**Kick-off: machine-tending robot**

Our machine-tool customers load heavy castings by hand and hoist. They need a floor-standing six-axis industrial robot arm on its own pedestal, which picks from pallets and loads machines around it. We plan 1,000 a year.

**Work**
- Payload 45 kg including gripper, its centre of gravity up to 150 mm ahead of the tool flange and 150 mm off its axis. Another 15 kg of customer equipment rides near the elbow.
- Reach 2.05 m to the wrist centre. Machine doors are centred 1.4 m above the floor. Over pallets, the flange must point straight down 450 mm above the floor, 1.6 m out.
- Wrist and forearm enter a 300 mm square opening, 600 mm deep.
- The arm turns half a turn each way from straight ahead.
- Speeds: 150°/s for the three main axes, 200°/s for forearm roll and wrist bend, 300°/s for the tool. A cycle takes about 10 s.
- Repeatability 0.1 mm.

**Surroundings**
- Coolant and chips: IP67, +5 to +45 °C.
- Concrete floor, with a free patch 1.4 m square. The robot must stay put in an emergency stop at full speed.
- The arm comes off with a 500 kg crane. Arm and pedestal together weigh at most 1,300 kg.

**Interfaces**
- Tool flange to ISO 9409-1-100-6-M8.
- Our control cabinet feeds 400 V servo motors and 24 V circuits, 3 kW on average, through one power cable (connector size 16 B) and one signal cable (M23, 12 poles).

**Safety**
- Nothing drops when power fails. With the drives off, a person at the base can free each axis separately.
- Axis positions survive a shutdown.

**Cost**
- Factory cost up to €24,000 for arm and pedestal, without the cabinet.

Processes and suppliers are open.

## Design

**What the stretched arm weighs on its shoulder**

I start with the worst pose, the arm straight out and level. The shoulder axis stands 175 mm ahead of the turning axis. A 900 mm lower arm and a forearm 960 mm long, set 175 mm above the elbow, give 175 + 900 + 976 = 2,051 mm to the wrist centre. The flange is 135 mm further on, and the load's centre 150 mm ahead of it and 150 mm off its axis. With the wrist bent to the worst angle that is √(285² + 150²) = 322 mm beyond the wrist centre, so the load hangs 2.20 m from the shoulder: 45 × 9.81 × 2.20 = 971 N m. I estimate 65 kg for the lower arm, 75 kg for the elbow, 25 kg for the forearm and 22 kg for the wrist, which at levers of 0.43, 0.97, 1.42 and 1.88 m add about 1,740 N m. The customer's 15 kg adds 140 N m. The shoulder must hold about 2,850 N m and the elbow, by the same sum, about 970 N m.

Do I need a balancer? Lifting that stretched arm through 60° takes at most 2,850 × 1.05 = 3.0 kJ. Two such lifts in a 10 s cycle average 0.6 kW, so a spring would buy little. A parallel link that drives the elbow from the shoulder would take an 8.2 kg motor off the elbow, worth 72 N m, and would limit how far the arm folds back. I leave both out.

The pedestal puts the robot's foot 860 mm up and the shoulder at 1,355 mm, close to the middle of the doors, where the reach is longest. Over a pallet the wrist centre is then 770 mm below the shoulder, and it still reaches 1,885 mm out.

**A wrist that fits through the door**

Motors at the wrist would be the simplest drive. Three of 3.4 kg each would add about 98 N m at the elbow, most of what its 1,100 N m drive has spare, and their cables would drag through coolant. I put them in the elbow housing instead. Motor 4 turns the forearm tube. Motors 5 and 6 turn two nested shafts inside it, and no wire goes beyond the elbow. The price is a long gear train. The wrist stays 226 mm wide and about 200 mm high, and the slim part runs 715 mm back from the flange.

The lower arm stands on the right side only. A fork would share the twist, but its second leg would need the places where motors 2 and 3 lie on their axes. The single arm, 185 mm off the middle plane, takes 182 kg × 9.81 × 0.185 = 330 N m of twist, and 66 N m more when the load's centre lies to the left. That suits an iron box with 9 mm walls. In bending, the straight parts of its edge walls alone (47 × 9 mm, and 213 mm apart two thirds of the way up) would see 72 MPa at the shoulder's 6,500 N m peak.

**Torque and speed, axis by axis**

The main axes use bought cycloidal reducers, whose own bearings carry the tilting load.

- Axis 2: 26 N m × 153 × 0.8 = 3,180 N m. I rate it at 3,000 N m, against 2,850 needed. The motor's 4,500 rpm gives 176°/s.
- Axis 1 uses the same motor. A 29/110 spur pair and a 35:1 hollow reducer make 133:1. The stretched, loaded arm and the motor's rotor have about 640 kg m² of inertia at the axis, so the 4,500 N m peak brings them to 150°/s in about 0.4 s.
- Axis 3: 9 N m × 161 × 0.8 = 1,160 N m, rated at 1,100 N m against 970.
- Axes 4 to 6 each have a 3.5 N m motor, with ratios of 50.5, 57.8 and 57.6. The load's worst lever about axes 4 and 5 is √(285² + 150²) = 322 mm, or 142 N m, against 165 N m rated. Axis 6 needs 66 N m and has 110 N m. Its drive passes through the tilt axis, though, and pushes back on axis 5 with 66 / 1.5 = 44 N m. With the load's centre out to the side, axis 5 must then hold 45 × 9.81 × 0.285 + 44 = 170 N m, and about 2 N m for the tool flange itself, 4% above its rating.

Each motor has a spring-applied brake. Axis 2's holds 48 × 153 = 7,340 N m, and the smallest, on axis 4, holds 4 × 50.5 = 202 N m.

**Gears without grinding**

Here the cost target decides. Ground flanks throughout the wrist would be the direct way to small play. I case-harden the 16MnCr5 gears, grind only their seats, and cut the teeth for 0.10 to 0.15 mm of play. Most meshes are then closed at assembly: motors slide in pilots 0.5 mm wide of their spigots, an eccentric bush moves the countershaft, the whole wrist slides 0.5 mm either way on its dowels, and shims set the bevel pairs. The 27/49 mesh of axis 6 has no setting and keeps its play. For the wrist this saving goes too far, as the repeatability sum below shows.

**Turning half a turn each way**

A fixed stop has width, so it cannot allow a full 360°. The stop pin rocks in a slot: the frame's lug tips it over and meets it again beyond 180° on either side.

The harness rises through axis 1 inside a steel sleeve and a bent guide tube. About 500 mm of it shares the half turn, so it twists 360° a metre at most. For that the motor cores run loose in a braid, and the resolver cables are torsion-rated. From its clamp in the base the harness runs free, until it is gripped and sealed at the tube's far end. The branch for axes 3 to 6 runs outside the lower arm in block clamps.

The connector plate at the back carries the two sockets, a measurement board with a battery for the turn counts, and six brake buttons. These lie 6 mm deep in a guard, so that only a fingertip reaches one.

**Iron, aluminium and plate**

At 1,000 a year, large cored housings suit sand casting; dies for them would be costly. Base, frame, lower arm, forearm tube and tilting body are ductile iron, for stiffness and firm bearing seats. Arm house, gear case, elbow cover and wrist housing are A356 aluminium, since they ride far out. Where the shape allows it, seats that must line up are cut in one set-up, from one open side; pilots on opposite sides are held to a position within 0.07 mm.

The pedestal is welded from a sawn 300 × 300 × 10 mm column, eight 25 mm gussets and two cut plates. I take 14 kN m for an emergency stop, an estimate still to be tested. The column alone would see 13.5 MPa. The far anchor, 1,115 mm from the tipping edge, would take 12.6 kN by itself, or 36 MPa in its M24 stud. Whether the concrete holds it depends on the floor's grade and the anchor's depth, which must still be settled. The top plate is faced and bored after welding, because the heat pulls it out of flat.

**Putting it together**

The pedestal is anchored first. Base, reducer 1 and frame go on as one turntable, followed by guide tube, motor 1, reducer 2, motor 2 and lower arm. The upper arm is built on the bench with its shafts and gears. So is the wrist, which then bolts on with four outside screws and can be changed as a unit. Every oil space has its own plugs; those of axis 3 lie under the elbow cover, which has to come off first.

**Check against the brief**

- Payload and 15 kg of equipment: not shown yet at full stretch, since axis 2's 5% spare rests on estimated masses. These must be worked out from the model before release. Missed by 4% on axis 5 when the load is held level with its centre 150 mm to the side. Its motor gives 3.5 × 57.8 × 0.87 = 176 N m after losses, so it must be rated at 172 N m. That leaves 2% on assumed losses, which must first be measured, and the gears' life at that load calculated.
- Reach: met, 2,051 mm, and 1,885 mm over the pallet. Opening: met.
- Half a turn each way: met.
- Speeds: met for single axes at 175, 250 and 360°/s, and also when forearm roll, wrist bend and tool turn add up. With a 23/113 gear pair at motor 6, 200, 200 and 300°/s together would ask 4,990 rpm of a 4,500 rpm motor, and the controller would have to slow them by 10%. Its 26/110 pair asks 4,990 × (110/26) / (113/23) = 4,300 rpm. The motor gives 3.5 × 57.6 × 0.87 = 175 N m through it, enough for axis 6's 110 N m. The 10 s cycle must still be worked out for a whole loading run.
- Repeatability: missed by the wrist on the sums that follow, and still to be tested. Even 0.02 mm of play at the 165 mm tilt wheel is 0.08 mm at the load when the force reverses, and run-out adds to it. Axis 5's two other meshes, set as closely, make it 0.12 mm. On axis 6 the 27/49 mesh's 0.15 mm, at a radius of 36.75 mm and geared down 7.5:1, is 0.08 mm at a load 150 mm off the axis, and the other meshes, at 0.02 mm each, bring it to 0.19 mm. So the wrist's gears need ground flanks and less play, and crown wheel 5's hub must make way for the grinding wheel; how much less play, and at what price, is still open.
- IP67 and temperature: to be tested. The elbow cover only keeps splashes off sealed motors.
- Floor patch: met, 1,200 mm square. Emergency stop: to be tested.
- Mass: met on estimates, 425 kg for the arm, which the 500 kg crane can lift, and 695 kg for the pedestal, 1,120 kg together.
- Flange: met in screw circle, pilot, pin and rim, which keeps the standard's 125 mm up to the face; a tapered rim would have only 112 mm there. Connectors: met. Average of 3 kW: to be tested.
- Holding, separate release and stored positions: met by brakes, buttons and battery, except that nobody has worked out how long its 8.5 Ah keep the turn counts; that takes the measurement board's standby current. The buttons need the cabinet's 24 V. In a power cut they couldn't free someone pinned by the arm, so each robot comes with a 24 V battery pack on a 16 B plug, with its own 5 A fuse, to be kept charged beside the pedestal. It goes into the power socket in place of the cabinet's cable and feeds the buttons. A brake takes 1 A at most, so 2 Ah hold one open for two hours.
- Cost: not costed; quotes for all pieces must be added up before release. Only three motor types, sand castings and a plate pedestal serve it, but the ground flanks that the wrist needs will add to it, and so will the battery pack.

Some weak spots stay open. The controller ends axis 5's travel at 113° either way. The flange's back edge is then 115 × sin 113° + 62.5 × cos 113° = 81 mm from the wrist's middle plane, 27 mm clear of the waist; at −125° it would be 4.4 mm, and a finger would be crushed. But someone who frees the wrist can push it past that limit, until the flange meets the waist. So fixed stops must end the travel too, with 25 mm to spare. Where they fit beside the tool's bore, and how thick a housing wall must take their blow, is still to be worked out. A crash at full speed crushes dampers and stop pin, which are then renewed. About axis 1 the stretched arm brings 640 × 3.05² / 2 = 3.0 kJ at 175°/s, and whether the stops still halt it must be calculated, then tested. The harness flexes at about 46 mm radius where 45 mm is the usual limit, so it needs a life test. Screw scallops and most hole mouths must be deburred by hand before painting.

The model that follows has neither the wrist's ground gears, nor axis 5's higher rating, nor its fixed stops. All three hold up its release. The battery pack is bought complete and isn't drawn or listed there.

design.py (build123d, millimetres) builds the pieces and their assembly, and ends with product, the parts list, where each made piece names the folder of its shop programs. Its other words: bodies: what moves as one, the first standing still; joins: how the copies of a body hold; joints: a tree, each at 0 in the pose drawn; stops: copies that meet at the end of a range; couples: gears, screws, belts and cables; followers: pushed along until they touch; order: each copy with the way it comes from, and how far; show: about six seconds of the product at work; stands: false if it is held, hung or bolted down; mounted: what a wall, door or bench holds; pushed: stays until it is moved on; yearly: how many are made in a year; spec: the ratings, loads, sizes and flows of such a product; drives: what moves each axis; tools: tool points with their payload; harnesses: wires and cables with their ends, holds and runs, cut to length; tolerances: datums, sizes and fits that matter, by piece. Part 1 of 4:

FILE: design.py
"""Six-axis industrial robot, 45 kg at 2.05 m, on a welded pedestal."""

from functools import cache
from math import acos, asin, atan, atan2, cos, degrees, hypot, pi, radians, sin, tan
from typing import NamedTuple

from build123d import *


# Each link has its own frame: x forward, y to the left, z up, with the lower arm upright and the forearm level.
TOP, SIDE, FRONT = Plane.XY, Plane.XZ, Plane.YZ  # their levels rise upward, to the right and forward
CENTRE = [(0, 0)]
COARSE = {3: 0.5, 4: 0.7, 5: 0.8, 6: 1, 8: 1.25, 10: 1.5, 12: 1.75, 16: 2}
EDGE = 0.5  # lead-in on seats and shaft ends
STOCK = 3  # on cast faces that are machined
K5, PRESS, SLIP = 0.01, 0.03, -0.04  # under a bearing ring, under a hub or round a cup, in a pilot
# The shop has no gear grinder, so flanks stay as hardened, and each gear may run 0.05 out on its ground seats. The teeth are cut thin enough for that;
# a sliding motor or wrist, an eccentric or a shim then closes each mesh to 0.02 at its tightest place, except the 27/49 mesh of axis 6, which keeps its play
PLAY = {1: 0.1, 1.5: 0.15, 2: 0.12, 2.75: 0.12, 3: 0.12}  # of a mesh at its drawn centres, by module
ECCENTRIC, SLIDE = 0.15, 0.5  # throw of the bush and room of the motors' spigots, by which that play is set


class Holes(NamedTuple):
    """Like holes that start at a level of a plane, entered from its upper (way 1) or lower side."""
    plane: Plane
    level: float
    way: int
    points: list
    d: float
    depth: float
    kind: str = "through"  # or drilled, blind, tap, tap through, ream, dowel, bore, face
    seat: float = 0  # spot face or counterbore
    above: float = 0  # how far metal stands above the level
    pitch: float = 0  # of a fine thread

    def places(self, lift=0):
        flip = Rot(0 if self.way > 0 else 180, 0, 0)
        return [self.plane.location * Pos(u, v, self.level) * flip * Pos(0, 0, lift) for u, v in self.points]


class Round(NamedTuple):
    """A turned piece along z from 0: steps of (diameter, length), tapers of (diameter, diameter, length)."""
    outside: list
    inside: list = []
    grooves: list = []  # (root diameter, start, width)

    @property
    def length(self):
        return sum(step[-1] for step in self.outside)


class Teeth(NamedTuple):
    module: float
    count: int
    start: float
    width: float
    shift: float = 0

    @property
    def tip(self):
        return self.module * (self.count + 2 + 2 * self.shift)


class Bevel(NamedTuple):
    """Straight bevel teeth for shafts at right angles, with the module of their large end."""
    module: float
    count: int
    mate: int
    shift: float = 0

    @property
    def pitch(self):
        return self.module * self.count

    def cone(self, modules=0):
        """Half the angle of the cone that lies so many modules above the pitch cone."""
        return atan(self.count / self.mate) + atan(2 * modules / hypot(self.count, self.mate))

    def tip_taper(self, large, small):
        """The turned step along the tips of the teeth."""
        return large, small, (large - small) / 2 / tan(self.cone(1 + self.shift))


class Bracket(NamedTuple):
    """A bent angle: the foot lies on z = 0 toward +y, and the upright stands at y = 0."""
    span: tuple
    foot: float
    upright: float
    holes: list
    taps: Holes

    @property
    def bolts(self):
        return Holes(TOP, 0, -1, self.holes, CLAMP_HOLES.d, BRACKET_T)


class Motor(NamedTuple):
    side: float
    length: float
    flange: float
    spigot: float
    circle: float
    screw: float
    shaft: float
    shaft_length: float
    rotor: float
    key: tuple = ()


class Reducer(NamedTuple):
    """A cycloidal unit, from its output face inward."""
    output: float
    length: float
    body: float
    body_span: tuple
    flange: float
    flange_span: tuple
    hollow: float
    case_points: list
    case_screw: float
    output_points: list
    output_screw: float
    dowel: list


def polar(r, angle, about=(0, 0)):
    return about[0] + r * cos(radians(angle)), about[1] + r * sin(radians(angle))


def ring(d, count, first=0, about=(0, 0)):
    return [polar(d / 2, first + 360 * k / count, about) for k in range(count)]


def three_groups(d, count, step, first):
    return [polar(d / 2, first + 120 * g + step * (k - (count - 1) / 2)) for g in range(3) for k in range(count)]


def moved(points, to):
    return [(u + to[0], v + to[1]) for u, v in points]


def oblong(u0, u1, v0, v1, r):
    """The four corner discs of a rounded rectangle."""
    return [(u0 + r, v0 + r, r), (u1 - r, v0 + r, r), (u1 - r, v1 - r, r), (u0 + r, v1 - r, r)]


def curved_slot(r, middle, half, width):
    """The four discs of a slot that follows a circle about the origin."""
    return [(*polar(r, middle - half), width / 2), (0, 0, r + width / 2 - 0.1), (*polar(r, middle + half), width / 2), (0, 0, width / 2 - r + 0.1)]


def both_ways(side, corner, top):
    """Eight discs, symmetric about both axes."""
    (a, _, p), (u, v, q), (_, b, r) = side, corner, top
    return [(a, 0, p), (u, v, q), (0, b, r), (-u, v, q), (-a, 0, p), (-u, -v, q), (0, -b, r), (u, -v, q)]


# ---- Axes
SHOULDER = (175, 495)
LOWER_ARM, ELBOW_RISE, FOREARM, FLANGE_REACH = 900, 175, 960, 135
BASE_HEADING = -90
POSE = {1: 84, 2: 23, 3: 3, 4: 0, 5: 64, 6: 0}
TRAVEL = {1: (-180, 180), 2: (-90, 150), 3: (-180, 75), 4: (-400, 400), 5: (-113, 113), 6: (-400, 400)}
SPEED = {1: 175, 2: 175, 3: 175, 4: 250, 5: 250, 6: 360}

# ---- Bought units, catalogue sizes
MAIN_MOTOR = Motor(155, 265, 16, 130, 165, 10, 28, 58, 96, (8, 7, 40))
ELBOW_MOTOR = Motor(115, 186, 12, 95, 130, 8, 19, 36, 62, (6, 6, 25))
WRIST_MOTOR = Motor(80, 160, 8, 60, 90, 6, 20, 20, 44)
SPIGOT_LENGTH, MAIN_LID = 3, 165
REDUCER_1 = Reducer(260, 100, 290, (12, 88), 347, (50, 74), 90, ring(320, 12, 15), 12, three_groups(190, 3, 22, 0), 16, [polar(95, 60)])
REDUCER_2 = Reducer(245, 120, 284, (8, 108), 325, (27, 52), 50, ring(306, 16, 11.25), 12, three_groups(212, 6, 12, 90), 12, [polar(106, -90)])
REDUCER_3 = Reducer(165, 72, 182, (7, 66), 221, (20, 38), 36, ring(202, 12, 15), 10, three_groups(140, 4, 17, -90), 10, [polar(70, 90)])
RATIO_1, RATIO_2, RATIO_3 = 35, 153, 161
BEARINGS = {"6202": (15, 35, 11), "6906": (30, 47, 9), "32005": (25, 47, 15), "32006": (30, 55, 17), "32008": (40, 68, 19), "32914": (70, 100, 20), "32918": (90, 125, 23)}
ABUTMENT = {"32006": 36, "32008": 46}  # the largest shim or shoulder at a cone's small face that leaves its cage free
ROLLER_BEARING, ROLLER_TRACKS, ROLLER_RIB = (15, 35, 11), (19.3, 30.3), (21.6, 2.2)  # NJ202, which comes apart; the rib of its inner ring passes the gear of axis 4
NEEDLE, REAR_THRUST, FRONT_THRUST, WHEEL_THRUST = (40, 47, 20), (40, 60, 5), (45, 65, 8), (90, 120, 6)  # the thrust bearings with their washers
SLEEVE_SEAL, TUBE_SEAL, LEFT_SEAL, RIGHT_SEAL, TOOL_SEAL, END_CAP = (88, 110, 12), (110, 130, 12), (140, 165, 12), (140, 170, 12), (40, 47, 4), (48, 7)
SHAFT_SEAL, WAVE_SPRING = (32, 42, 7), (28, 34.5, 4)  # the spring as fitted
TUBE_NUT, PINION_NUT, SPACER_NUT = (65, 85, 12, 2), (25, 38, 7, 1.5), (45, 65, 10, 1.5)  # thread, outside, width, pitch
KEY_4, KEY_5, KEY_8, LONG_KEY, KEY_12 = (4, 4, 14), (5, 5, 12), (8, 7, 22), (8, 7, 36), (12, 8, 25)
KEY_DEPTH = {4: 2.5, 5: 3, 6: 3.5, 8: 4, 12: 5}
CAP_HEADS = {3: (5.5, 2.5), 4: (7, 3), 5: (8.5, 4), 6: (10, 5), 8: (13, 6), 10: (16, 8), 12: (18, 10), 16: (24, 14)}
CORD, CORD_GROOVE = 2.5, (3.4, 1.9)  # O-rings, and the width and depth of their grooves
# The end stops hold the drives' peak torque. A crash at full speed crushes dampers and stop pin, which are then renewed.
BUFFER = (40, 12)
SYNC = 6  # each axis stands at zero when a gauge plate this thick enters the sync notches on both sides of it
PLUG = (12, 1.5, 9)  # oil plug: thread, pitch, length
TRUNK, BRANCH = 30, 25  # bores of the harness clamps
CLAMP, CLAMP_PITCH = (62, 24, 40), 46
CLAMP_HOLES = Holes(TOP, 33, 1, ring(CLAMP_PITCH, 2), 6.6, 33, seat=11, above=7)
PIPE_CLAMP, PIPE_CLAMP_PITCH = (86, 30, 66), 66  # DIN 3015-1, group 6
PIPE_CLAMP_HOLES = Holes(TOP, 53, 1, ring(PIPE_CLAMP_PITCH, 2), 6.6, 53, seat=11, above=13)

# ---- Pedestal
PEDESTAL = 860
PLATE_EDGE = 1.5  # chamfer on the cut edges that aren't welded
FLOOR_PLATE, FLOOR_CORNER, FLOOR_T = 1200, 260, 25
TOP_PLATE, TOP_CORNER, TOP_T, TOP_SKIM = 560, 80, 38, 2
TOP_FACE, TOP_ISLAND = Holes(TOP, 0, 1, CENTRE, 694, 0, "face", above=TOP_SKIM), 456  # faced round its middle after welding
COLUMN, COLUMN_WALL, COLUMN_R = 300, 10, 25
COLUMN_H = PEDESTAL - FLOOR_T - TOP_T
GUSSET_FOOT, GUSSET_HEAD, GUSSET_T, GUSSET_PITCH, SNIPE = 325, 115, 25, 154, 15
GUSSET = [(SNIPE, 0), (GUSSET_FOOT, 0), (GUSSET_HEAD, COLUMN_H), (SNIPE, COLUMN_H), (0, COLUMN_H - SNIPE), (0, SNIPE)]
ANCHORS = Holes(TOP, FLOOR_T, 1, ring(1030, 4), 26, FLOOR_T)
LEVELLING = Holes(TOP, FLOOR_T, 1, ring(1160, 4, 45), 16, FLOOR_T, "tap through")
ANCHOR_D, ANCHOR_H = 24, 95

# ---- Base
BASE_PARTING, BASE_RIM, BASE_TOP, BASE_SEAT, BOX_BACK = 11, 14, 132, 88, -393
BASE_DRUM = [(456, BASE_PARTING), (452, 100, 12), (424, 128, 6)]
BASE_WELL = [(250, 91), (254, 96), (276, 96), (282, 80, 2), (402, 80, 8), (406, 140)]
BASE_ROOM = [(421, -30), (425, BASE_PARTING), (422, 66, 10), (126, 64), (96, 72), (92, 120)]
WELL_RIBS, WELL_RIB, WELL_RIB_TOP = 12, oblong(152, 212, -8, 8, 5), 120
FEET = (0, 127, -127)
FOOT = [(BASE_PARTING, oblong(198, 280, -62, 62, 12)), (42, oblong(198, 279, -61, 61, 12)), (BASE_TOP, oblong(196, 238, -54, 54, 12), 0, 4)]
FOOT_PAD = [(-STOCK, oblong(233, 278, -58, 58, 10), 0.5), (BASE_PARTING, oblong(233, 278, -58, 58, 10))]
FOOT_POCKET = [(43, oblong(237, 320, -44, 44, 8), 0, 4), (140, oblong(234.5, 320, -46, 46, 8))]
FOOT_POINTS = [polar(256, foot + side * 5.5) for foot in FEET for side in (-1, 1)]
GUIDE_POINTS = [FOOT_POINTS[2], FOOT_POINTS[5]]
BOX = [(BASE_PARTING, oblong(-398.8, -170, -130, 130, 12)), (124, oblong(-396.7, -190, -127.5, 127.5, 12)), (148, oblong(-396.2, -248, -127, 127, 12)), (215, oblong(-395, -258, -125, 125, 12), 0, 6)]
BOX_ROOM = [(-30, oblong(-376, -152, -113, 113, 12)), (BASE_PARTING, oblong(-378, -150, -115, 115, 12)), (60, oblong(-380, -180, -118, 118, 12)), (70, oblong(-380, -226, -118, 118, 12)),
            (120, oblong(-380, -228, -118, 118, 12)), (140, oblong(-380, -256, -118, 118, 12)), (206, oblong(-380, -266, -116, 116, 12), 0, 5)]
BOX_WINDOW, BOX_WALL, PANEL_Z = oblong(-100, 100, 38, 190, 6.5), 16, 114  # milled, 3 clear of the boards
BASE_OUTLINE = [(0, 0, 228), (-200, 152, -22), (-381, 118, 12), (-381, -118, 12), (-200, -152, -22)]
FOOT_HOLES = Holes(TOP, 40, 1, FOOT_POINTS, 18, 40, seat=32, above=8)
BASE_GUIDE = Holes(TOP, 0, -1, GUIDE_POINTS[:1], 25, 11, "bore")
BASE_GUIDE_SLOT = [(*at, BASE_GUIDE.d / 2) for at in ring(2, 2, 90, GUIDE_POINTS[1])]  # oblong toward the round one, so that it sets only the angle
BASE_FACE = Holes(TOP, BASE_SEAT + 5, 1, CENTRE, 290, 0, "face", above=5)
BASE_PILOT = Holes(TOP, BASE_SEAT + 5, 1, CENTRE, REDUCER_1.output, 5, "bore")
BASE_SEAL_SEAT, CARRIER_CORD = Holes(TOP, BASE_SEAT, 1, CENTRE, *SLEEVE_SEAL[1:], "bore"), 127.5
BASE_BOLTS = Holes(TOP, 67, -1, REDUCER_1.output_points, 17.5, 21, seat=26, above=5)
BASE_DOWEL = Holes(TOP, BASE_SEAT, 1, REDUCER_1.dowel, 10, 11, "dowel")
RIM_CORD = 237.5  # keeps water from the reducer's screw holes
BASE_CLAMP_TAPS = Holes(TOP, 80, 1, ring(370, 4, 45), 8, 16, "tap through")  # hold the casting on the mill, and are then plugged with thread sealant
WELL_DRAINS = [Holes(SIDE, side * 223, side, [(-50, 84.5)], 8, 38) for side in (-1, 1)]
# The oil of axis 1 drains through a port in the reducer's carrier and a channel across the well
OIL_PORT, OIL_PORT_CORD, CHANNEL_Z = Holes(TOP, BASE_SEAT, 1, [(48, -90)], 10, 15, "face"), 18, 78
OIL_CHANNEL = oblong(OIL_PORT.points[0][0] - 14, OIL_PORT.points[0][0] + 14, -230, -120, 4)
BASE_PLUG = Holes(SIDE, 228, 1, [(OIL_PORT.points[0][0], CHANNEL_Z)], PLUG[0], 12, "tap", pitch=PLUG[1])
BASE_FLAT = Holes(TOP, CHANNEL_Z + 14, 1, ring(56, 2, 0, (OIL_PORT.points[0][0], -BASE_PLUG.level - 10)), 20, 26)
OIL_WAY = Holes(SIDE, BASE_PLUG.level, 1, BASE_PLUG.points, PLUG[0] - PLUG[1], BASE_PLUG.level + OIL_PORT.points[0][1] - 1, "drilled")
FOOT_TAPS = Holes(FRONT, 279.5, 1, [(-20, 26), (20, 26)], 6, 9, "tap")
RIM_TAPS = Holes(TOP, 130, 1, ring(400, 2, 90), 16, 22, "tap")  # for the user's stops, where a cell needs less travel
RIM_BOSS = [(40, 76), (36, RIM_TAPS.level, 3)]
BASE_SYNC = Holes(TOP, BASE_TOP, 1, [(192, 0), (244, 0)], SYNC, 3)
BELLY_POINTS = [polar(221.5, a) for a in (25, 65, 105, 145, -145, -105, -65, -25)] + [(-300, 123.5), (-386.5, 55), (-386.5, -55), (-300, -123.5)]
BELLY_TAPS = Holes(TOP, BASE_RIM, -1, BELLY_POINTS, 5, 10, "tap")
PANEL_POINTS = [(y, z) for y in (-109, 109) for z in (-75, 0, 75)] + [(0, -85), (0, 85)]
PANEL_TAPS = Holes(FRONT, BOX_BACK, -1, moved(PANEL_POINTS, (0, PANEL_Z)), 5, 8, "tap")
PEDESTAL_TAPS = Holes(TOP, 0, 1, FOOT_POINTS, 16, TOP_T, "tap through")
PEDESTAL_GUIDES = Holes(TOP, 0, 1, GUIDE_POINTS, 25, 8, "bore")
PEDESTAL_VENTS = Holes(TOP, TOP_SKIM, 1, ring(240, 4, 45), 8, TOP_T + TOP_SKIM)
GUIDE_SLEEVE = Round([(25 + PRESS, 8), (25 + 2 * SLIP, 9)], [(18, 17)])

# The stop pin rocks in a slot, so that axis 1 can pass 180 degrees either way.
STOP_RADIUS, STOP_PIVOT, STOP_LEAN = 217, 98, 36.8
STOP_SLOT, STOP_SLOT_FLOOR = [(STOP_RADIUS, -27.8, 10.2), (STOP_RADIUS, 27.8, 10.2)], 81
STOP_PIN, STOP_HEEL = Round([(20, 90), (30, 13), (30, 24, 3)]), 12  # the lug tips it over by its steel head, and is stopped by its sleeve
STOP_SLEEVE = (19.5, 30, 23)
STOP_EYE = Holes(FRONT, 10, 1, [(0, STOP_HEEL)], 8.1, 20)
STOP_DOWEL = (8.01, 40)  # m6, in a hole that is reamed under size
STOP_AXLE = Holes(FRONT, 238, 1, [(0, STOP_PIVOT)], round(STOP_DOWEL[0] - PRESS, 2), 44, "blind")

# ---- Covers and electrics of the base
SHEET, PANEL_T, FOAM, FOAM_GAP = 3, 4, 3, 2
GASKET_SPACER, COVER_SPACER = (5.3, 8, FOAM_GAP), (7, 11, FOAM_GAP)  # the screws clamp on these, and the foam is squeezed by a third
BELLY_HOLES = Holes(TOP, 0, -1, BELLY_POINTS, 5.5, SHEET)
# The harness is clamped to a bracket that reaches back to the window, and comes out with it.
BELLY_CLAMP, BELLY_CLAMP_TURN, HARNESS_BRACKET_T = (-172, 52), -55, 8
STUD_HOLES = Holes(TOP, HARNESS_BRACKET_T, 1, [(-325, 52), (-325, -52)], 8, HARNESS_BRACKET_T)
BELLY_CLAMP_TAPS = Holes(TOP, HARNESS_BRACKET_T, 1, ring(CLAMP_PITCH, 2, BELLY_CLAMP_TURN, BELLY_CLAMP), 6, HARNESS_BRACKET_T, "tap through")
EARTH_BAR_AT, EARTH_BAR, EARTH_WAYS, EARTH_PITCH = (-352, 0), (10, 92, 10), 9, 8
EARTH_BAR_TAPS = Holes(TOP, HARNESS_BRACKET_T, 1, ring(82, 2, 90, EARTH_BAR_AT), 4, HARNESS_BRACKET_T, "tap through")
HARNESS_BRACKET = [(*at, 12) for at in BELLY_CLAMP_TAPS.points + STUD_HOLES.points[:1] + EARTH_BAR_TAPS.points + STUD_HOLES.points[1:]]
GLIDE_D, GLIDE_BACK, GLIDE_T = 416, -144, 1  # the harness slides on this sheet
BELLY_OPENING = [(0, 0, 213), (-200, 152, -37), (-370, 107, 8), (-370, -107, 8), (-200, -152, -37)]
PANEL, PANEL_OPENING = oblong(-118, 118, -94, 94, 8), oblong(-100, 100, -76, 76, 12)
PANEL_HOLES = Holes(TOP, 0, -1, PANEL_POINTS, 5.5, PANEL_T)
POWER_AT, POWER_CUTOUT, POWER_HOUSING = (-10, -18), (35, 82), (43, 114, 29)  # bulkhead housing of size 16 B, with holes at 103 x 32
POWER_TAPS = Holes(TOP, 0, -1, moved([(u, v) for u in (-16, 16) for v in (-51.5, 51.5)], POWER_AT), 4, PANEL_T, "tap through")
SIGNAL_HOLE = Holes(TOP, 0, -1, [(-10, 57)], 20, PANEL_T)
SIGNAL_TAPS = Holes(TOP, 0, -1, ring(32, 4, 45, SIGNAL_HOLE.points[0]), 3, PANEL_T, "tap through")
BOARD_T, STANDOFF = 1.6, 12
MEASURE_AT, MEASURE_BOARD = (58, 0), (76, 140)
BRAKE_AT, BRAKE_BOARD = (-66, 24), (60, 96)
MEASURE_POINTS = [(u, v) for u in (-33, 33) for v in (-65, 0, 65)]
BRAKE_POINTS = [(u, v) for u in (-25, 25) for v in (-43, 43)]
BUTTON_POINTS = [(u, v) for v in (30, 10, -10) for u in (12, -12)]
STANDOFF_TAPS = Holes(TOP, PANEL_T, 1, moved(MEASURE_POINTS, MEASURE_AT) + moved(BRAKE_POINTS, BRAKE_AT), 3, PANEL_T, "tap through")
BUTTON_HOLES = Holes(TOP, 0, -1, moved(BUTTON_POINTS, BRAKE_AT), 10, PANEL_T)
# The buttons lie 6 deep in a guard, where only a fingertip reaches one.
GUARD, GUARD_T = oblong(-26, 26, -24, 44, 6), 10
FINGER_HOLES, GUARD_HOLES = Holes(TOP, 0, -1, BUTTON_POINTS, 16, GUARD_T), Holes(TOP, 0, -1, [(0, 0), (0, 20)], 4.5, GUARD_T)
GUARD_TAPS = Holes(TOP, 0, -1, moved(GUARD_HOLES.points, BRAKE_AT), 4, PANEL_T, "tap through")
BATTERY_AT, BATTERY = (-66, -50), (28, 54, 28)  # a C cell, 26.2 x 50, in its sleeve; it lies across
STRAP_T, STRAP_WIDTH, STRAP_SPAN, STRAP_PITCH, STRAP_TAB = 1, 16, 50, 43, 12
STRAP_TAPS = Holes(TOP, PANEL_T, 1, ring(STRAP_PITCH, 2, 90, BATTERY_AT), 3, PANEL_T, "tap through")
STRAP_HOLES = Holes(TOP, 0, -1, ring(STRAP_PITCH, 2), 3.4, STRAP_T)
EARTH_TAP = Holes(FRONT, -227, -1, [(-70, 95)], 5, 10, "tap")  # in the bare casting, opposite the window
PLATE_EARTH_TAP = Holes(TOP, PANEL_T, 1, [(11, 64)], 5, PANEL_T, "tap through")  # in a patch that is masked from the powder

# ---- Axis 1 gears
CENTRE_TEETH, PINION_1_TEETH = Teeth(2, 110, 104, 16), Teeth(2, 29, 0, 20)
CENTRE_HUB = [(120, 76, 88), (104, 88, 104)]  # diameter, start and end of its journal in the carrier
MOTOR_1_AT, MOTOR_1_SEAT = (-CENTRE_TEETH.module * (CENTRE_TEETH.count + PINION_1_TEETH.count) / 2, 0), 300
PINION_1 = Round([(PINION_1_TEETH.tip, 20), (50, 85)], [(39, 51), (MAIN_MOTOR.shaft, 54)])

# ---- Turning frame
FRAME_SEAT, HEAD_RIGHT, HEAD_LEFT = BASE_SEAT + REDUCER_1.flange_span[1], 60, -110
SKIRT = [(280, 157), (358, 159), (370, 204, 20), (336, 229, 10), (60, 235)]
NECK = [(75, 215, 25), (160, 208, 24), (*SHOULDER, 182)]
NECK_SKIN = [(-106, NECK, 20, 8), (-68, NECK, 1.5, 20), (0, NECK), (57, NECK, 1.5, 6)]
NECK_HOLLOW = [(80, 262, 22), (185, 262, 22), (*SHOULDER, 170)]
NECK_ROOM = [(-95, NECK_HOLLOW, 16), (-64, NECK_HOLLOW, 1.5), (0, NECK_HOLLOW), (46, NECK_HOLLOW, 1.5, 6)]
HEAD_FLAT = 673  # the casting rests on it upside down
HEAD_RING = [(270, 24), (350, 18), (346, 50), (338, HEAD_RIGHT + STOCK)]
HEAD_PAD = [(218, -100), (212, HEAD_LEFT - STOCK)]
HEAD_BEAD = [(296, -100), (302, -112, 2), (314, -112, 2), (322, -100)]
HEAD_BADGE = [(*polar(r, angle, SHOULDER), 4) for r, angle in ((122, 56), (134, 57), (134, 73), (122, 74))]
MOTOR_1_PAD = [(-168, 182, 14), (-70, 182, 12), (-68, 295, 10), (-211, 295, 10), (-207, 240, 14)]
MOTOR_1_BOSS = [(-82, MOTOR_1_PAD, 2, 6), (0, MOTOR_1_PAD), (82, MOTOR_1_PAD, 2, 6)]
WEB = [(-46, 230, 10), (70, 230, 10), (30, 470, 10), (-36, 432, 20)]
TRAY, TRAY_SECTION = [(-135, 0, 138), (-140, -135, 50), (-32, -150, 76), (-55, 140, 45), (-140, 135, 50)], [(-230, 234), (0, 229), (230, 234), (230, 244), (0, 249), (-230, 244)]
TRAY_ROOT = (340, 222, 240)  # diameter and levels within which tray and skirt are one solid deck
LIFT_PAD = [(-62, 196, 12), (78, 196, 12), (8, 282, 20)]
STOP_LUG = [(-234, 160, 6), (-204, 160, 6), (-180, 236, 6), (-234, 236, 6)]
STOP_BUTTRESS = [(side * 40, oblong(-238 + 2 * abs(side), -170, 172 + 58 * abs(side), 244, 5)) for side in (-1, 0, 1)]
LIFT_EAR, LIFT_SLOT = [(-32, 440, 10), (120, 440, 10), (120, 661, 10), (20, 659, 12), (-34, 492, 10)], [(26, 616, 10), (34, 643, 10)]
EAR_TAP = Holes(SIDE, -24, -1, [(-25, 492)], 8, 14, "tap")
SYNC_POST = [(196, 194, 6), (222, 194, 6), (222, 280, 6), (180, 250, 6)]
FRAME_SYNCS = [Holes(TOP, 188, -1, [(194, 0), (234, 0)], SYNC, 3), Holes(SIDE, HEAD_RIGHT, 1, [polar(r, 90, SHOULDER) for r in (167, 184)], SYNC, 6)]
STOP_2_RADIUS, STOP_2_TIP, PEG = 215, 128, 30
STOP_2_POINTS, STOP_2_HEELS = ([polar(STOP_2_RADIUS, angle, SHOULDER) for angle in angles] for angles in ((194, -74), (200, -80)))
STOP_2_LUGS = [[(*face, PEG / 2), (*heel, PEG / 2)] for face, heel in zip(STOP_2_POINTS, STOP_2_HEELS)]
STOP_2_BACKING = STOP_2_LUGS[0] + [(*polar(180, 200, SHOULDER), 22)]  # ties the rear lug to the head
GEAR_ROOM_1 = [(278, 120), (284, 150), (284, 180), (290, 184), (290, 194), (324, 198, 6), (320, 216, 8), (82, 216), (82, 260)]
PINION_ROOM = [(72, 186, 6), (76, 222), (124, 246), (124, 330)]
FRAME_FACE = Holes(TOP, FRAME_SEAT, -1, CENTRE, 376, 0, "face", above=8)
FRAME_PILOT = Holes(TOP, FRAME_SEAT, -1, CENTRE, REDUCER_1.body, 16, "bore")
FRAME_TAPS = Holes(TOP, FRAME_SEAT, -1, REDUCER_1.case_points, 12, 20, "tap")
SLEEVE_SEAT = Holes(TOP, 218, -1, CENTRE, 86, 26, "bore", seat=98, above=4)
CABLE_SLEEVE = Round([(86, SLEEVE_SEAL[0], 3), (SLEEVE_SEAL[0], 133), (94, 4), (86 + 2 * PRESS, 18)], [(82, 78, 4), (78, 150), (78, 82, 4)])
# A bent tube goes on from the sleeve, and keeps water from the base. The harness twists freely in it, and is gripped and sealed only at its far end
GUIDE_D, GUIDE_WALL, GUIDE_R, GUIDE_STRAIGHT, GUIDE_LEVEL, GUIDE_TURN = 45, 1.5, 120, 70, 384, 12
GUIDE_BORE, GUIDE_REACH = GUIDE_D - 2 * GUIDE_WALL, GUIDE_R + GUIDE_STRAIGHT
GROMMET, GROMMET_AT = [(77, 0), (81.4, 2.5), (81.4, 3.5), (77, 6), (81.4, 8.5), (81.4, 9.5), (77, 12), (48, 12), (GUIDE_D - 2.4, 7), (GUIDE_D - 2.4, 5), (48, 0)], 220
EDGE_GUARD = [(GUIDE_D - 0.6, 10), (GUIDE_D - 0.6, 0), (41, 0), (41, -5, 2), (50, -5, 2), (50, 10)]
HARNESS_SEAL = [(34, -20), (GUIDE_BORE - 1, -20), (GUIDE_BORE + 1.2, -17), (GUIDE_BORE + 1.2, 0), (GUIDE_D, 0), (GUIDE_D, 3), (38, 3), (34, 0)]
MOTOR_1_FACE = oblong(-226, -57, -88, 88, 8)
MOTOR_1_PILOT = Holes(TOP, MOTOR_1_SEAT, 1, [MOTOR_1_AT], MAIN_MOTOR.spigot + SLIDE, 6, "bore")  # the motor slides on its O-ring to set the gear play, and its screws lock it
MOTOR_1_TAPS = Holes(TOP, MOTOR_1_SEAT, 1, ring(MAIN_MOTOR.circle, 4, 45, MOTOR_1_AT), 10, 18, "tap")
HEAD_FACE = Holes(SIDE, HEAD_RIGHT, 1, [SHOULDER], 350, 0, "face", above=5)
HEAD_PILOT = Holes(SIDE, HEAD_RIGHT, 1, [SHOULDER], REDUCER_2.body, 42, "bore")
HEAD_TAPS = Holes(SIDE, HEAD_RIGHT, 1, moved(REDUCER_2.case_points, SHOULDER), 12, 24, "tap")
MOTOR_2_FACE = Holes(SIDE, HEAD_LEFT, -1, [SHOULDER], 222, 0, "face", above=5)
MOTOR_2_PILOT = Holes(SIDE, HEAD_LEFT, -1, [SHOULDER], MAIN_MOTOR.spigot, 6, "bore")
MOTOR_2_TAPS = Holes(SIDE, HEAD_LEFT, -1, ring(MAIN_MOTOR.circle, 4, 45, SHOULDER), 10, 18, "tap")
HEAD_PLUGS = Holes(SIDE, HEAD_LEFT, -1, [polar(130, a, SHOULDER) for a in (90, 132, 170, 270)], PLUG[0], 18, "tap through", 24, 5, PLUG[1])
NECK_PLUG = Holes(SIDE, HEAD_RIGHT, 1, [(150, 250)], PLUG[0], 18, "tap through", 24, 5, PLUG[1])  # drains axis 2 at the floor of its chamber
NECK_BOSS = [(*at, 16) for at in NECK_PLUG.points + moved(NECK_PLUG.points, (0, -28))]
PAD_PLUG = Holes(SIDE, -86, -1, [(-112, 282)], PLUG[0], 35, "tap through", 20, 5, PLUG[1])
DECK_PLUG = Holes(TOP, 242, 1, [(-62, 108)], PLUG[0], 28, "tap through", 24, 8, PLUG[1])
WEB_HOLES = Holes(SIDE, 55, 1, [(-30, 280), (-30, 340), (10, 340), (-30, 380)], 9, 11)
LIFT_TAPS = Holes(SIDE, -188, -1, [(8, 256), (-10, 224), (26, 224)], 16, 16, "tap")
HEAD_BRACKET_TAPS = Holes(SIDE, HEAD_LEFT, -1, [(44, 332), (72, 332)], 6, 12, "tap")
HEAD_BRACKET_PAD = [(*at, 14) for at in HEAD_BRACKET_TAPS.points]
TRAY_CLAMPS = [((-160, 122), 120), ((-160, -122), 60)]  # place, and the way the screws lie
TRAY_LEVEL, SHELF_AT = 244, (5, -158)
TRAY_SEATS = Holes(TOP, TRAY_LEVEL, 1, [at for at, _ in TRAY_CLAMPS], 72, 0, "face", above=6)
TRAY_DRAINS = Holes(TOP, 250, 1, [(-252, 30), (-252, -30), (-230, 66), (-230, -66), (-205, 92), (-120, 170), (-95, -178), (-52, -210)], 9, 22)
SHELF_SEAT, SHELF_SEAT_END = [(-27, TRAY_LEVEL + 10, 10), (60, TRAY_LEVEL + 10, 10)], 142
TRAY_TAPS = Holes(TOP, TRAY_LEVEL, 1, [p for at, turn in TRAY_CLAMPS for p in ring(CLAMP_PITCH, 2, turn, at)], 6, 14, "tap through")
SHELF_TAPS = Holes(TOP, TRAY_LEVEL, 1, ring(30, 2, 0, SHELF_AT), 6, 14, "tap")
BRACKET_T, BRACKET_R = 6, 6
HEAD_SHELF, HEAD_CLAMP = GUIDE_LEVEL - PIPE_CLAMP[2] / 2, polar(150, 90 + GUIDE_TURN, (0, HEAD_LEFT))
SHELF_EDGE, SHELF_CLAMP, SHELF_SLOPE = -182, (0, 42), 52
HEAD_BRACKET = Bracket((-78, 84), 32, 62, [(x, HEAD_SHELF - z) for x, z in HEAD_BRACKET_TAPS.points], Holes(SIDE, 0, 1, ring(PIPE_CLAMP_PITCH, 2, GUIDE_TURN, HEAD_CLAMP), 6, BRACKET_T, "tap through"))
SHELF_BRACKET = Bracket((-28, 28), 36, 70, ring(30, 2, 0, (0, SHELF_AT[1] - SHELF_EDGE)), Holes(SIDE, 0, 1, ring(CLAMP_PITCH, 2, SHELF_SLOPE - 90, SHELF_CLAMP), 6, BRACKET_T, "tap through"))

# ---- Lower arm; levels are distances to the right of the robot's middle plane
ARM_SEAT_2, ARM_SEAT_3, ARM_INNER, ARM_PARTING, ARM_OUTER = 112, 130, 135, 185, 245
ARM_WALL = 9
ELBOW = (0, LOWER_ARM)
BEAM = [(0, 0, 135), (*ELBOW, 100)]
BEAM_SKIN = [(ARM_INNER, BEAM, 24, 16), (158, BEAM, 1.5, 24), (ARM_PARTING, BEAM), (205, BEAM, 1.5, 36), (ARM_OUTER, BEAM, 42, 36)]
BEAM_ROOM = [(ARM_INNER + ARM_WALL, BEAM, 28, 8), (162, BEAM, ARM_WALL + 1.5, 15), (ARM_PARTING, BEAM, ARM_WALL), (201, BEAM, ARM_WALL + 1.5, 27), (ARM_OUTER - ARM_WALL, BEAM, 46, 27)]
HUB_2 = [(150, 132), (176, ARM_SEAT_2 - STOCK), (236, ARM_SEAT_2 - STOCK), (239, 104), (268, 104, 3), (272, 150, 30), (290, 172, 8), (291, ARM_PARTING), (289, 196, 5), (240, 199)]
HUB_3 = [(90, 138), (104, ARM_SEAT_3 - STOCK), (156, ARM_SEAT_3 - STOCK), (159, 122), (200, 122, 3), (203, 160, 30), (215, 174, 8), (216, ARM_PARTING), (214, 196, 4), (170, 199)]
HUB_3_PAD = [(190, 140), (186, 153)]
ARM_WINDOWS = [oblong(-32, 32, z - 43, z + 43, 26) for z in (430, 620)]
STOP_BLOCK = [(90, oblong(-20, 20, 190, 240, 5)), (140, oblong(-21, 21, 186, 246, 5))]
STOP_WINGS = [[(100, oblong(-32, 32, 241, 253, 5)), (140, oblong(-100, 100, 239, 257, 5))], [(104, oblong(-24, 24, 180, 192, 5)), (140, oblong(-46, 46, 176, 193, 5))]]
ARM_BADGE, ARM_RIM, ARM_RELIEF = [(-22, 292, 13), (22, 292, 13)], 8, 2.5
SYNC_PAD, SYNC_FACE = oblong(-26, 26, -151, -130, 4), -148
ELBOW_SYNC_PAD = oblong(-12, 12, LOWER_ARM - 140, LOWER_ARM - 112, 5)
ARM_SYNCS = [Holes(SIDE, STOP_BLOCK[0][0], -1, [(0, 184), (0, 246)], SYNC, 3), Holes(SIDE, 128, -1, [(0, LOWER_ARM - 145), (0, LOWER_ARM - 107)], SYNC, 3)]
STOP_3_RADIUS, STOP_3_PEG = 142, [(40, 113, 2), (43, ARM_PARTING), (41, ARM_PARTING + 6, 3)]
STOP_3_POINTS = [polar(STOP_3_RADIUS, angle, ELBOW) for angle in (251, 314)]
EDGE_BUFFER = (126, 310)
ARM_CLAMPS = [((-14, 146), 0), ((-22, 756), -22)]
ARM_LUGS = [(x, z) for z in (190, 480) for x in (-56, 56)]
ARM_LUG_LEVEL = ARM_OUTER + 7
ARM_FACE_2 = Holes(SIDE, ARM_SEAT_2 - 5, -1, CENTRE, 280, 0, "face", above=5)
ARM_FACE_3 = Holes(SIDE, ARM_SEAT_3 - 5, -1, [ELBOW], 210, 0, "face", above=5)
ARM_PILOT_2 = Holes(SIDE, ARM_SEAT_2 - 5, -1, CENTRE, REDUCER_2.output, 5, "bore")
ARM_PILOT_3 = Holes(SIDE, ARM_SEAT_3 - 5, -1, [ELBOW], REDUCER_3.output, 5, "bore")
ARM_BOLTS_2 = Holes(SIDE, 142, 1, REDUCER_2.output_points, 13.5, 30, seat=20, above=20)
ARM_BOLTS_3 = Holes(SIDE, 150, 1, moved(REDUCER_3.output_points, ELBOW), 11, 20, seat=20, above=12)
ARM_DOWEL_2 = Holes(SIDE, ARM_SEAT_2, -1, REDUCER_2.dowel, 10, 11, "dowel")
ARM_DOWEL_3 = Holes(SIDE, ARM_SEAT_3, -1, moved(REDUCER_3.dowel, ELBOW), 10, 11, "dowel")
ARM_CENTRES = Holes(SIDE, ARM_OUTER, 1, [(0, 0), ELBOW], 9, 116)
ARM_LUG_TAPS = Holes(SIDE, ARM_LUG_LEVEL, 1, ARM_LUGS, 8, 18, "tap through", 28, 4)
ARM_DRAINS = Holes(SIDE, ARM_INNER, -1, ARM_LUGS, 6.8, ARM_WALL)
ARM_CLAMP_TAPS = Holes(SIDE, ARM_OUTER, 1, [p for at, turn in ARM_CLAMPS for p in ring(CLAMP_PITCH, 2, turn, at)], 6, 11, "tap through")
ARM_BUFFERS = [Holes(FRONT, way * 20.5, way, [(-113, STOP_2_RADIUS)], 8, 21, "tap through") for way in (1, -1)] + [Holes(FRONT, EDGE_BUFFER[0], 1, [(-ARM_PARTING, EDGE_BUFFER[1])], 8, 16, "tap through")]

# ---- Upper arm; z = 0 is the forearm's centre line, x = 0 is axis 3
AXIS_3 = (0, -ELBOW_RISE)
MOTOR_WALL, GEAR_JOINT, CASE_FRONT, NOSE_END = 100, 120, 210, 380
HOUSE_OUTER, HOUSE_PARTING, HOUSE_INNER, HOUSE_SEAT, MOTOR_3_SEAT = 88, 82, 76, 92, 26
COVER_WALL = 5
HOOD = [(-168, [(-120, -90, 15), (35, -75, 25), (42, -30, 25), (22, -12, 25), (-120, 2, 15)]),
        (-118, [(-120, -220, 15), (80, -200, 25), (90, 72, 25), (52, 104, 25), (-120, 122, 15)]),
        (-58, [(-120, -284, 15), (104, -256, 25), (111, 88, 25), (68, 120, 25), (-120, 137, 15)]),
        (130, [(-120, -292, 15), (122, -274, 25), (129, 102, 25), (86, 135, 25), (-120, 150, 15)])]
BULGE = [(-126, [(60, -160, 25), (140, -156, 25), (143, -95, 25), (60, -50, 25)]),
         (-72, [(92, -232, 25), (174, -214, 25), (177, -85, 25), (90, -25, 25)]),
         (130, [(116, -268, 25), (198, -216, 25), (201, -35, 25), (110, 30, 25)])]
CREASE_R, CREASE_FROM = 8, (90, -75)  # the blend along the top of the bulge, which lies left of and above this place
# Cover screws: where each enters the motor wall, and the side to which it leans
COVER_POINTS, COVER_LEAN = [(-48, 150, 90), (52, 146, 90), (139, 98, 0), (139, 52, 0), (211, -62, 0), (209, -200, 0), (92, -286, -90), (-4, -290, -90)], 10
COVER_SCREWS = [Plane((MOTOR_WALL, y, z), x_dir=(0, *polar(1, side + 90)), z_dir=(-1, *polar(tan(radians(COVER_LEAN)), side))) for y, z, side in COVER_POINTS]
COVER_HOLES = [Holes(plane, 14, 1, CENTRE, 6.6, 13, seat=11, above=2) for plane in COVER_SCREWS]  # each head bears on a spot face
COVER_TAPS = [Holes(plane, 0, 1, CENTRE, 6, 13, "tap") for plane in COVER_SCREWS]
COVER_DRAIN, COVER_DRAIN_LEVEL = oblong(89, 129, -360, -250, 19), 62  # the cover only keeps splashes off the sealed motors
COVER_RECESS = [(0, 0, 6.5), (0, 24, 8)]
COVER_POCKET, COVER_BOSS = [(COVER_HOLES[0].level + COVER_HOLES[0].above, COVER_RECESS), (120, COVER_RECESS, -2)], [(-45, COVER_RECESS, 1 - COVER_WALL), (160, COVER_RECESS, -2.5 - COVER_WALL)]
MOTOR_WALL_SECTION = [(-112, 92.5), (-HOUSE_PARTING, 91.5), (230, 97.5), (230, 120.4), (-HOUSE_PARTING, 125.9), (-112, 125)]
MOTOR_WALL_BACK = [(-74, 200), (-74, -57, 31.5), (-21, -57), (-21, -291), (-74, -291, 31.5), (-74, -340), (260, -340), (260, 200)]
DRUM_3 = [(208, MOTOR_3_SEAT - STOCK, 8), (226, 62), (227, HOUSE_PARTING), (225, HOUSE_SEAT + STOCK)]
GEAR_ROOM_3 = [(84, -5), (89, 22), (89, 48), (172, 48, 6), (176, HOUSE_PARTING), (172, 125)]
BUFFER_3_AT, BUFFER_3_POST, BUFFER_3, BUFFER_3_WASHER = polar(STOP_3_RADIUS, 50, AXIS_3), 32, (54, 16), (8.4, 40, 2)

# ---- Wrist drive at the elbow
PINION_4_TEETH, IDLER_WHEEL_TEETH = Teeth(1, 17, 51, 14), Teeth(1, 112, 6, 12)
IDLER_TEETH, GEAR_4_TEETH = Teeth(2, 12, 57, 26, 0.3), Teeth(2, 92, 0, 22, -0.3)
PINION_5_TEETH, GEAR_5_TEETH = Teeth(1, 17, 36, 14), Teeth(1, 119, 0, 12)
PINION_6_TEETH, GEAR_6_TEETH = Teeth(1, 26, 21, 14), Teeth(1, 110, 4, 12)
IDLER_BEARING, MOTOR_4_BEARING, MOTOR_5_BEARING, MOTOR_6_BEARING = 53, -70, 107, -72  # directions of the centre lines
IDLER_AT = polar(IDLER_TEETH.module * (IDLER_TEETH.count + GEAR_4_TEETH.count) / 2, IDLER_BEARING)
WRIST_MOTORS = [polar((PINION_4_TEETH.count + IDLER_WHEEL_TEETH.count) / 2, MOTOR_4_BEARING, IDLER_AT),
                polar((PINION_5_TEETH.count + GEAR_5_TEETH.count) / 2, MOTOR_5_BEARING), polar((PINION_6_TEETH.count + GEAR_6_TEETH.count) / 2, MOTOR_6_BEARING)]
SHANK, SHANK_LENGTH, SHANK_PIN = 14, 18, 10
PINION_4, PINION_5, PINION_6 = (Round([(SHANK + SLIP / 2, t.start), (t.tip, t.width)]) for t in (PINION_4_TEETH, PINION_5_TEETH, PINION_6_TEETH))
SHANK_HOLE = Holes(FRONT, SHANK / 2 + 1, 1, [(0, SHANK_PIN)], 3, SHANK + 2)
IDLER_X, IDLER_WHEEL_X, GEAR_4_X, GEAR_5_X, GEAR_6_X, TUBE_X, REAR_BEARING_X, FRONT_BEARING_X = 109, 148, 169, 139, 120, 155, 198, 343
IDLER_SHAFT = Round([(15 + K5, 11), (17.5, 28), (18 + PRESS, 18), (IDLER_TEETH.tip, 26), (19, 6), (15 + K5, 11)])
IDLER_WHEEL = Round([(34, 6), (IDLER_WHEEL_TEETH.tip, 12)], [(18, 18)])
GEAR_4 = Round([(GEAR_4_TEETH.tip, 22), (86, 7)], [(68, 29)])
GEAR_4_PULLERS = Holes(TOP, 0, -1, ring(120, 2, 90), 10, GEAR_4_TEETH.width, "tap through")
GEAR_5 = Round([(GEAR_5_TEETH.tip, 12), (35, 6)], [(28, 18)])
GEAR_6_COLLAR = (20, 1)  # bears on the inner ring of a 6202; the keyway cuts right through it
GEAR_6 = Round([GEAR_6_COLLAR, (30, 3), (GEAR_6_TEETH.tip, 12)], [(16, 16)])
# A lip seal behind each bearing of shaft 5 keeps the oil of elbow and wrist out of the tube; it is led onto its track over a thin sleeve.
SHAFT_5_END = [(28 + PRESS, 18), (30 + K5, 9), (SHAFT_SEAL[0], 16)]
SHAFT_5 = Round([*SHAFT_5_END, (34, 556), *SHAFT_5_END[::-1]], [(20, 642)])
# An O-ring lies in a groove of shaft 5 that is turned true to its bearing seat, and runs on a ground track of shaft 6
SHAFT_CORD, SHAFT_5_GROOVE = 20, (22.2, 21, CORD_GROOVE[0])
SHAFT_6_TRACK = (17.8, GEAR_5_X - IDLER_X + SHAFT_5_GROOVE[1] - 4, 12)
SHAFT_6 = Round([(15 + K5, 11), (16 + PRESS, 16), (18, 647), (16 + PRESS, 32), (15 + K5, 11)], grooves=[SHAFT_6_TRACK])
SHAFT_5_KEYS, SHAFT_6_KEYS, IDLER_KEY, TUBE_KEY = (9, 633), (19, 684), 47, 28.5
BUSH, BUSH_SLOT = Round([(42 + SLIP / 2, 16), (10, 19)], grooves=[(7.7, 16, 3)]), (2, 3)
BUSH_AT = polar(ECCENTRIC, IDLER_BEARING + 90, IDLER_AT)
BUSH_SEAT = Holes(TOP, 0, -1, [(0, -ECCENTRIC)], 35, 11.2, "bore")
BUSH_RELIEF = Holes(TOP, BUSH_SEAT.depth, -1, BUSH_SEAT.points, 28, 1, "face", above=0.5)

HOUSE_FACE = Holes(SIDE, HOUSE_SEAT, 1, [AXIS_3], 230, 0, "face", above=20)
HOUSE_PILOT = Holes(SIDE, HOUSE_SEAT, 1, [AXIS_3], REDUCER_3.body, 30, "bore")
HOUSE_TAPS = Holes(SIDE, HOUSE_SEAT, 1, moved(REDUCER_3.case_points, AXIS_3), 10, 20, "tap")
MOTOR_3_FACE = Holes(SIDE, MOTOR_3_SEAT, -1, [AXIS_3], 162, 0, "face", above=5)
MOTOR_3_PILOT = Holes(SIDE, MOTOR_3_SEAT, -1, [AXIS_3], ELBOW_MOTOR.spigot, 6, "bore")
MOTOR_3_TAPS = Holes(SIDE, MOTOR_3_SEAT, -1, ring(ELBOW_MOTOR.circle, 4, 45, AXIS_3), 8, 15, "tap")
DRUM_PLUG_SEAT, DRUM_PLUG_Y = 108, -55  # the filler is at the back, and the drain below
DRUM_PLUGS = [Holes(plane, middle - DRUM_PLUG_SEAT, -1, [at], PLUG[0], 24, "tap through", pitch=PLUG[1]) for plane, middle, at in ((FRONT, 0, (DRUM_PLUG_Y, AXIS_3[1])), (TOP, AXIS_3[1], (0, DRUM_PLUG_Y)))]
DRUM_FLATS = [Holes(SIDE, 36, -1, ring(84, 2, side + 90, polar(DRUM_PLUG_SEAT + 10, side, AXIS_3)), 20, 30) for side in (180, 270)]
EQUIPMENT_TAPS = Holes(SIDE, HOUSE_OUTER, 1, [(x, z) for x in (-62, 62) for z in (8, 85)], 8, 12, "tap through")
BUFFER_3_TAP = Holes(SIDE, 126, 1, [BUFFER_3_AT], 8, 16, "tap", 36, 4)
BUFFER_3_SEAT = Holes(SIDE, BUFFER_3_TAP.level, 1, [BUFFER_3_AT], 64, BUFFER_3[1], "face", above=4)
HOUSE_SYNC = Holes(SIDE, HOUSE_OUTER, 1, [polar(r, -90, AXIS_3) for r in (118, 134)], SYNC, 3)
WRIST_MOTOR_PILOTS = Holes(FRONT, MOTOR_WALL, -1, WRIST_MOTORS, WRIST_MOTOR.spigot + SLIDE, 4, "bore")  # each motor slides to set its gear play
PINION_PASSAGES = Holes(FRONT, MOTOR_WALL + 4, -1, WRIST_MOTORS, 30, 17, "bore")
WRIST_MOTOR_TAPS = Holes(FRONT, MOTOR_WALL, -1, [p for at in WRIST_MOTORS for p in ring(WRIST_MOTOR.circle, 4, 45, at)], 6, 14, "tap")
WALL_BEARINGS = Holes(FRONT, GEAR_JOINT, 1, [(0, 0), IDLER_AT], 35, 11, "bore")
WALL_RELIEFS = Holes(FRONT, IDLER_X, 1, [(0, 0), IDLER_AT], 28, 2, "face", above=0.5)
GLAND_HOLE = Holes(FRONT, GEAR_JOINT, 1, [(42, -256)], 32, 20, "tap through", pitch=1.5)
CASE_POINTS = [(-91, -78), (-91, 64), (-78, 138), (0, 139), (117, 2), (114, -84), (40, -100), (-40, -100)]
CASE_DOWEL_POINTS = [(-94, 104), (119, -36)]
CASE_TAPS = Holes(FRONT, GEAR_JOINT, 1, CASE_POINTS, 8, 15, "tap")

WALL_DOWELS = Holes(FRONT, GEAR_JOINT, 1, CASE_DOWEL_POINTS, 8, 10, "ream")

CASE = [(-70, -78, 38), (92, -76, 40), (62, 83, 73), (-74, 122, 34)]
CASE_SKIN = [(GEAR_JOINT - STOCK, CASE), (192, CASE, 2, 16), (CASE_FRONT, CASE, 8, 6)]
CASE_ROOM = [(85, CASE, 12), (GEAR_JOINT - STOCK, CASE, 9), (196, CASE, 11.5, 4)]
CASE_BOSS = [(22, 100), (26, 200)]
NOSE = [(200, 205), (182, 216, 12), (148, NOSE_END + STOCK, 3)]
NOSE_ROOM = [(94, 190), (94, 215), (90, 216), (90, 226), (120, 226, 3), (124, 210, 5), (162, 210, 8), (138, 326, 6), (117, 334), (117, 420)]
IDLER_BOSS = [(62, 200), (54, 220, 4)]
CASE_BOLTS = Holes(FRONT, 197, 1, CASE_POINTS, 9, 77)
CASE_SCALLOPS = [Holes(FRONT, CASE_FRONT, 1, [at, polar(24, side, at)], 16, CASE_FRONT - CASE_BOLTS.level, above=1) for at, side in zip(CASE_POINTS, (180, 180, 105, 90, 0, -20, -90, -90))]
CASE_DOWELS = Holes(FRONT, GEAR_JOINT, -1, CASE_DOWEL_POINTS, 8, 11, "ream")
CASE_DOWEL_VENTS = Holes(FRONT, GEAR_JOINT, -1, CASE_DOWEL_POINTS, 7.8, 90)
CASE_REAR_SEAT = Holes(FRONT, REAR_BEARING_X, -1, CENTRE, 100 - 2 * PRESS, 20, "bore", 112, 4)
CASE_BUSH_SEAT = Holes(FRONT, REAR_BEARING_X, -1, [BUSH_AT], 42, BUSH.outside[0][1], "bore", 46, 4)
CASE_BUSH_HOLE = Holes(FRONT, 219, 1, [BUSH_AT], 10.5, 5, seat=22, above=3)
NOSE_FACE = Holes(FRONT, NOSE_END, 1, CENTRE, 160, 0, "face", above=5)
NOSE_SEAL_SEAT = Holes(FRONT, NOSE_END, 1, CENTRE, TUBE_SEAL[1], TUBE_SEAL[2], "bore")
NOSE_SEAT = Holes(FRONT, NOSE_END - TUBE_SEAL[2], 1, CENTRE, 125 - 2 * PRESS, 25, "bore")
NOSE_PAD, NOSE_PAD_TOP, AIR_BRACKET_X = [(205, oblong(-27, 27, 40, 102.5, 5)), (328, oblong(-24, 24, 43, 100, 5), 0, 4)], 98, 322
NOSE_PAD_FACE = oblong(246, 340, -40, 40, 5)
AIR_BRACKET = Bracket((-22, 22), 56, 66, [(0, 22), (0, 45)], Holes(SIDE, 0, 1, [(0, 44)], 16, BRACKET_T, "tap through", pitch=1.5))
NOSE_TAPS = Holes(TOP, NOSE_PAD_TOP, 1, [(AIR_BRACKET_X - v, u) for u, v in AIR_BRACKET.holes], 6, 12, "tap")
CASE_PLUGS = Holes(FRONT, CASE_FRONT - 1, 1, [(-44, 118), (78, -82)], PLUG[0], 15, "tap through", 20, 4, PLUG[1])
CASE_SIDE_TAPS = Holes(SIDE, -143, -1, [(138, 30), (138, 90)], 6, 8, "tap")
CASE_SIDE_PADS = [oblong(120, -CASE_SIDE_TAPS.level, z - 10, z + 10, 5) for _, z in CASE_SIDE_TAPS.points]
NOSE_RIB_TAP = Holes(FRONT, 362, 1, [polar(84, -25)], 8, 14, "tap")
NOSE_SYNC = Holes(FRONT, NOSE_END, 1, [(74, 0), (82, 0)], SYNC, 10)

# ---- Forearm tube, along z from its rear end
WRIST_JOINT = -197  # from the wrist centre
TUBE_LENGTH = FOREARM + WRIST_JOINT - TUBE_X
# The gear's press fit carries 890 N m. The nut drives it up until the bearings are preloaded; it then stands 1 clear of its shoulder, and the rear bearing 2
TUBE_JOURNAL = Round([(TUBE_NUT[0], 15), (68 + 2 * PRESS, 29), (70 + K5, 21), (71, 88, 123), (90 + K5, 23), (TUBE_SEAL[0], 20)], grooves=[(61.5, 11, 4)])
FLARE_BACK, FLARE_CONE = TUBE_LENGTH - 34, 158
TUBE_SKIN = [(30, -5), (76, -STOCK), (76, 60), (96, 186), (96, 204), (116, 208), (116, 226), (108, 232), (94, 526, 30), (FLARE_CONE, FLARE_BACK - 4), (FLARE_CONE, FLARE_BACK + 5)]
TUBE_ROOM = [(36, -50), (36, 22), (50, 40), (52, 70), (72, 200), (72, 222), (90, 245), (78, 530), (110, 570, 8), (110, 582, 6), (36, 585), (36, TUBE_LENGTH + 50)]
WRIST_FLANGE = both_ways((50, 0, 60), (72, 52, 28), (0, 50, 32))
WRIST_POINTS, WRIST_DOWEL_POINTS = [(y, z) for y in (-76, 76) for z in (-60, 60)], [(-45, 62), (35, -62)]
PINION_OFFSET = 57
GEAR_POCKET = [(-PINION_OFFSET, 0, 40), (PINION_OFFSET, 0, 40)]
WRIST_CORD = 4.5  # from the gear pocket to the middle of its O-ring
TUBE_BOLTS = Holes(TOP, TUBE_LENGTH, 1, WRIST_POINTS, 11, 34)
TUBE_DOWELS = Holes(TOP, TUBE_LENGTH, 1, WRIST_DOWEL_POINTS, 8, 10, "ream")
TUBE_FRONT_SEAT = Holes(TOP, TUBE_LENGTH, 1, CENTRE, 47, 9.6, "bore")  # shaft 5 floats between its seats by more than its own and the tube's length vary
TUBE_REAR_SEAT = Holes(TOP, 0, -1, CENTRE, 47, 11, "bore")
TUBE_SEAL_SEATS = [Holes(TOP, seat.level - seat.way * seat.depth, seat.way, CENTRE, SHAFT_SEAL[1], SHAFT_SEAL[2] + 2, "bore") for seat in (TUBE_REAR_SEAT, TUBE_FRONT_SEAT)]
TUBE_THROATS = [Holes(TOP, seat.level - seat.way * seat.depth, seat.way, CENTRE, 38, 8, "face", above=0.5) for seat in TUBE_SEAL_SEATS]
TUBE_SYNC = Holes(FRONT, TUBE_SEAL[0] / 2, 1, [(0, NOSE_END - TUBE_X + z) for z in (5, 15)], SYNC, 3)

# ---- Wrist, about its centre
WRIST_WAIST = both_ways((59, 0, 48), (88, 36, 16), (0, 22, 32))  # the tool flange swings down over it at both ends of axis 5
WRIST_CREASE = [(-127, WRIST_WAIST), (-122, WRIST_WAIST, 3), (-117, WRIST_WAIST)]
WRIST_BLOCK = [(WRIST_JOINT - 6, WRIST_FLANGE), (-168, WRIST_FLANGE), (-145.5, WRIST_WAIST), *WRIST_CREASE, (-98, WRIST_WAIST), (-50, both_ways((40, 0, 48), (68, 40, 16), (0, 28, 32)))]
WRIST_NOSE, WRIST_NOSE_END = (94, 0), -60  # a round pad on the front of the drum
WRIST_RIGHT, WRIST_LEFT = 96, -111
WRIST_DRUM = [(118, WRIST_LEFT - STOCK), (122, -104), (160, -96, 16), (188, -56, 40), (198, 0), (194, WRIST_RIGHT + STOCK)]
WRIST_ROOM = [(40, -143), (43, -115), (43, -85), (145, -84, 3), (152, -62), (153, -36), (159, -35), (159, 30), (164, 31), (164, 100), (160, 135)]
WRIST_SLOT, WRIST_SLOT_END = 48, 143
WRIST_POCKET = [(-122, oblong(-17, 17, -40, 40, 10), 0, 5), (-40, oblong(-20, 20, -44, 44, 10))]
POCKET_FLOOR = -145
PINION_POINTS = [(-PINION_OFFSET, 0), (PINION_OFFSET, 0)]
WRIST_TAPS = Holes(FRONT, WRIST_JOINT, -1, WRIST_POINTS, 10, 24, "tap")
# The seats of axis 6's shaft and cartridge are bored in one set-up, so that mesh needs no setting
WRIST_GUIDES, WRIST_GUIDE_DEPTH = [[(*end, TUBE_DOWELS.d / 2) for end in ring(2 * SLIDE, 2, 0, at)] for at in WRIST_DOWEL_POINTS], 11
CARTRIDGE_SEATS = Holes(FRONT, POCKET_FLOOR, -1, PINION_POINTS, 56, 44, "bore")
PINION_WAYS = Holes(FRONT, POCKET_FLOOR + 44, -1, PINION_POINTS, 37, 36, "face")
CARTRIDGE_CIRCLE = 68
CARTRIDGE_TAPS = Holes(FRONT, POCKET_FLOOR, -1, [p for at in CARTRIDGE_SEATS.points for p in ring(CARTRIDGE_CIRCLE, 4, 45, at)], 6, 13.5, "tap")
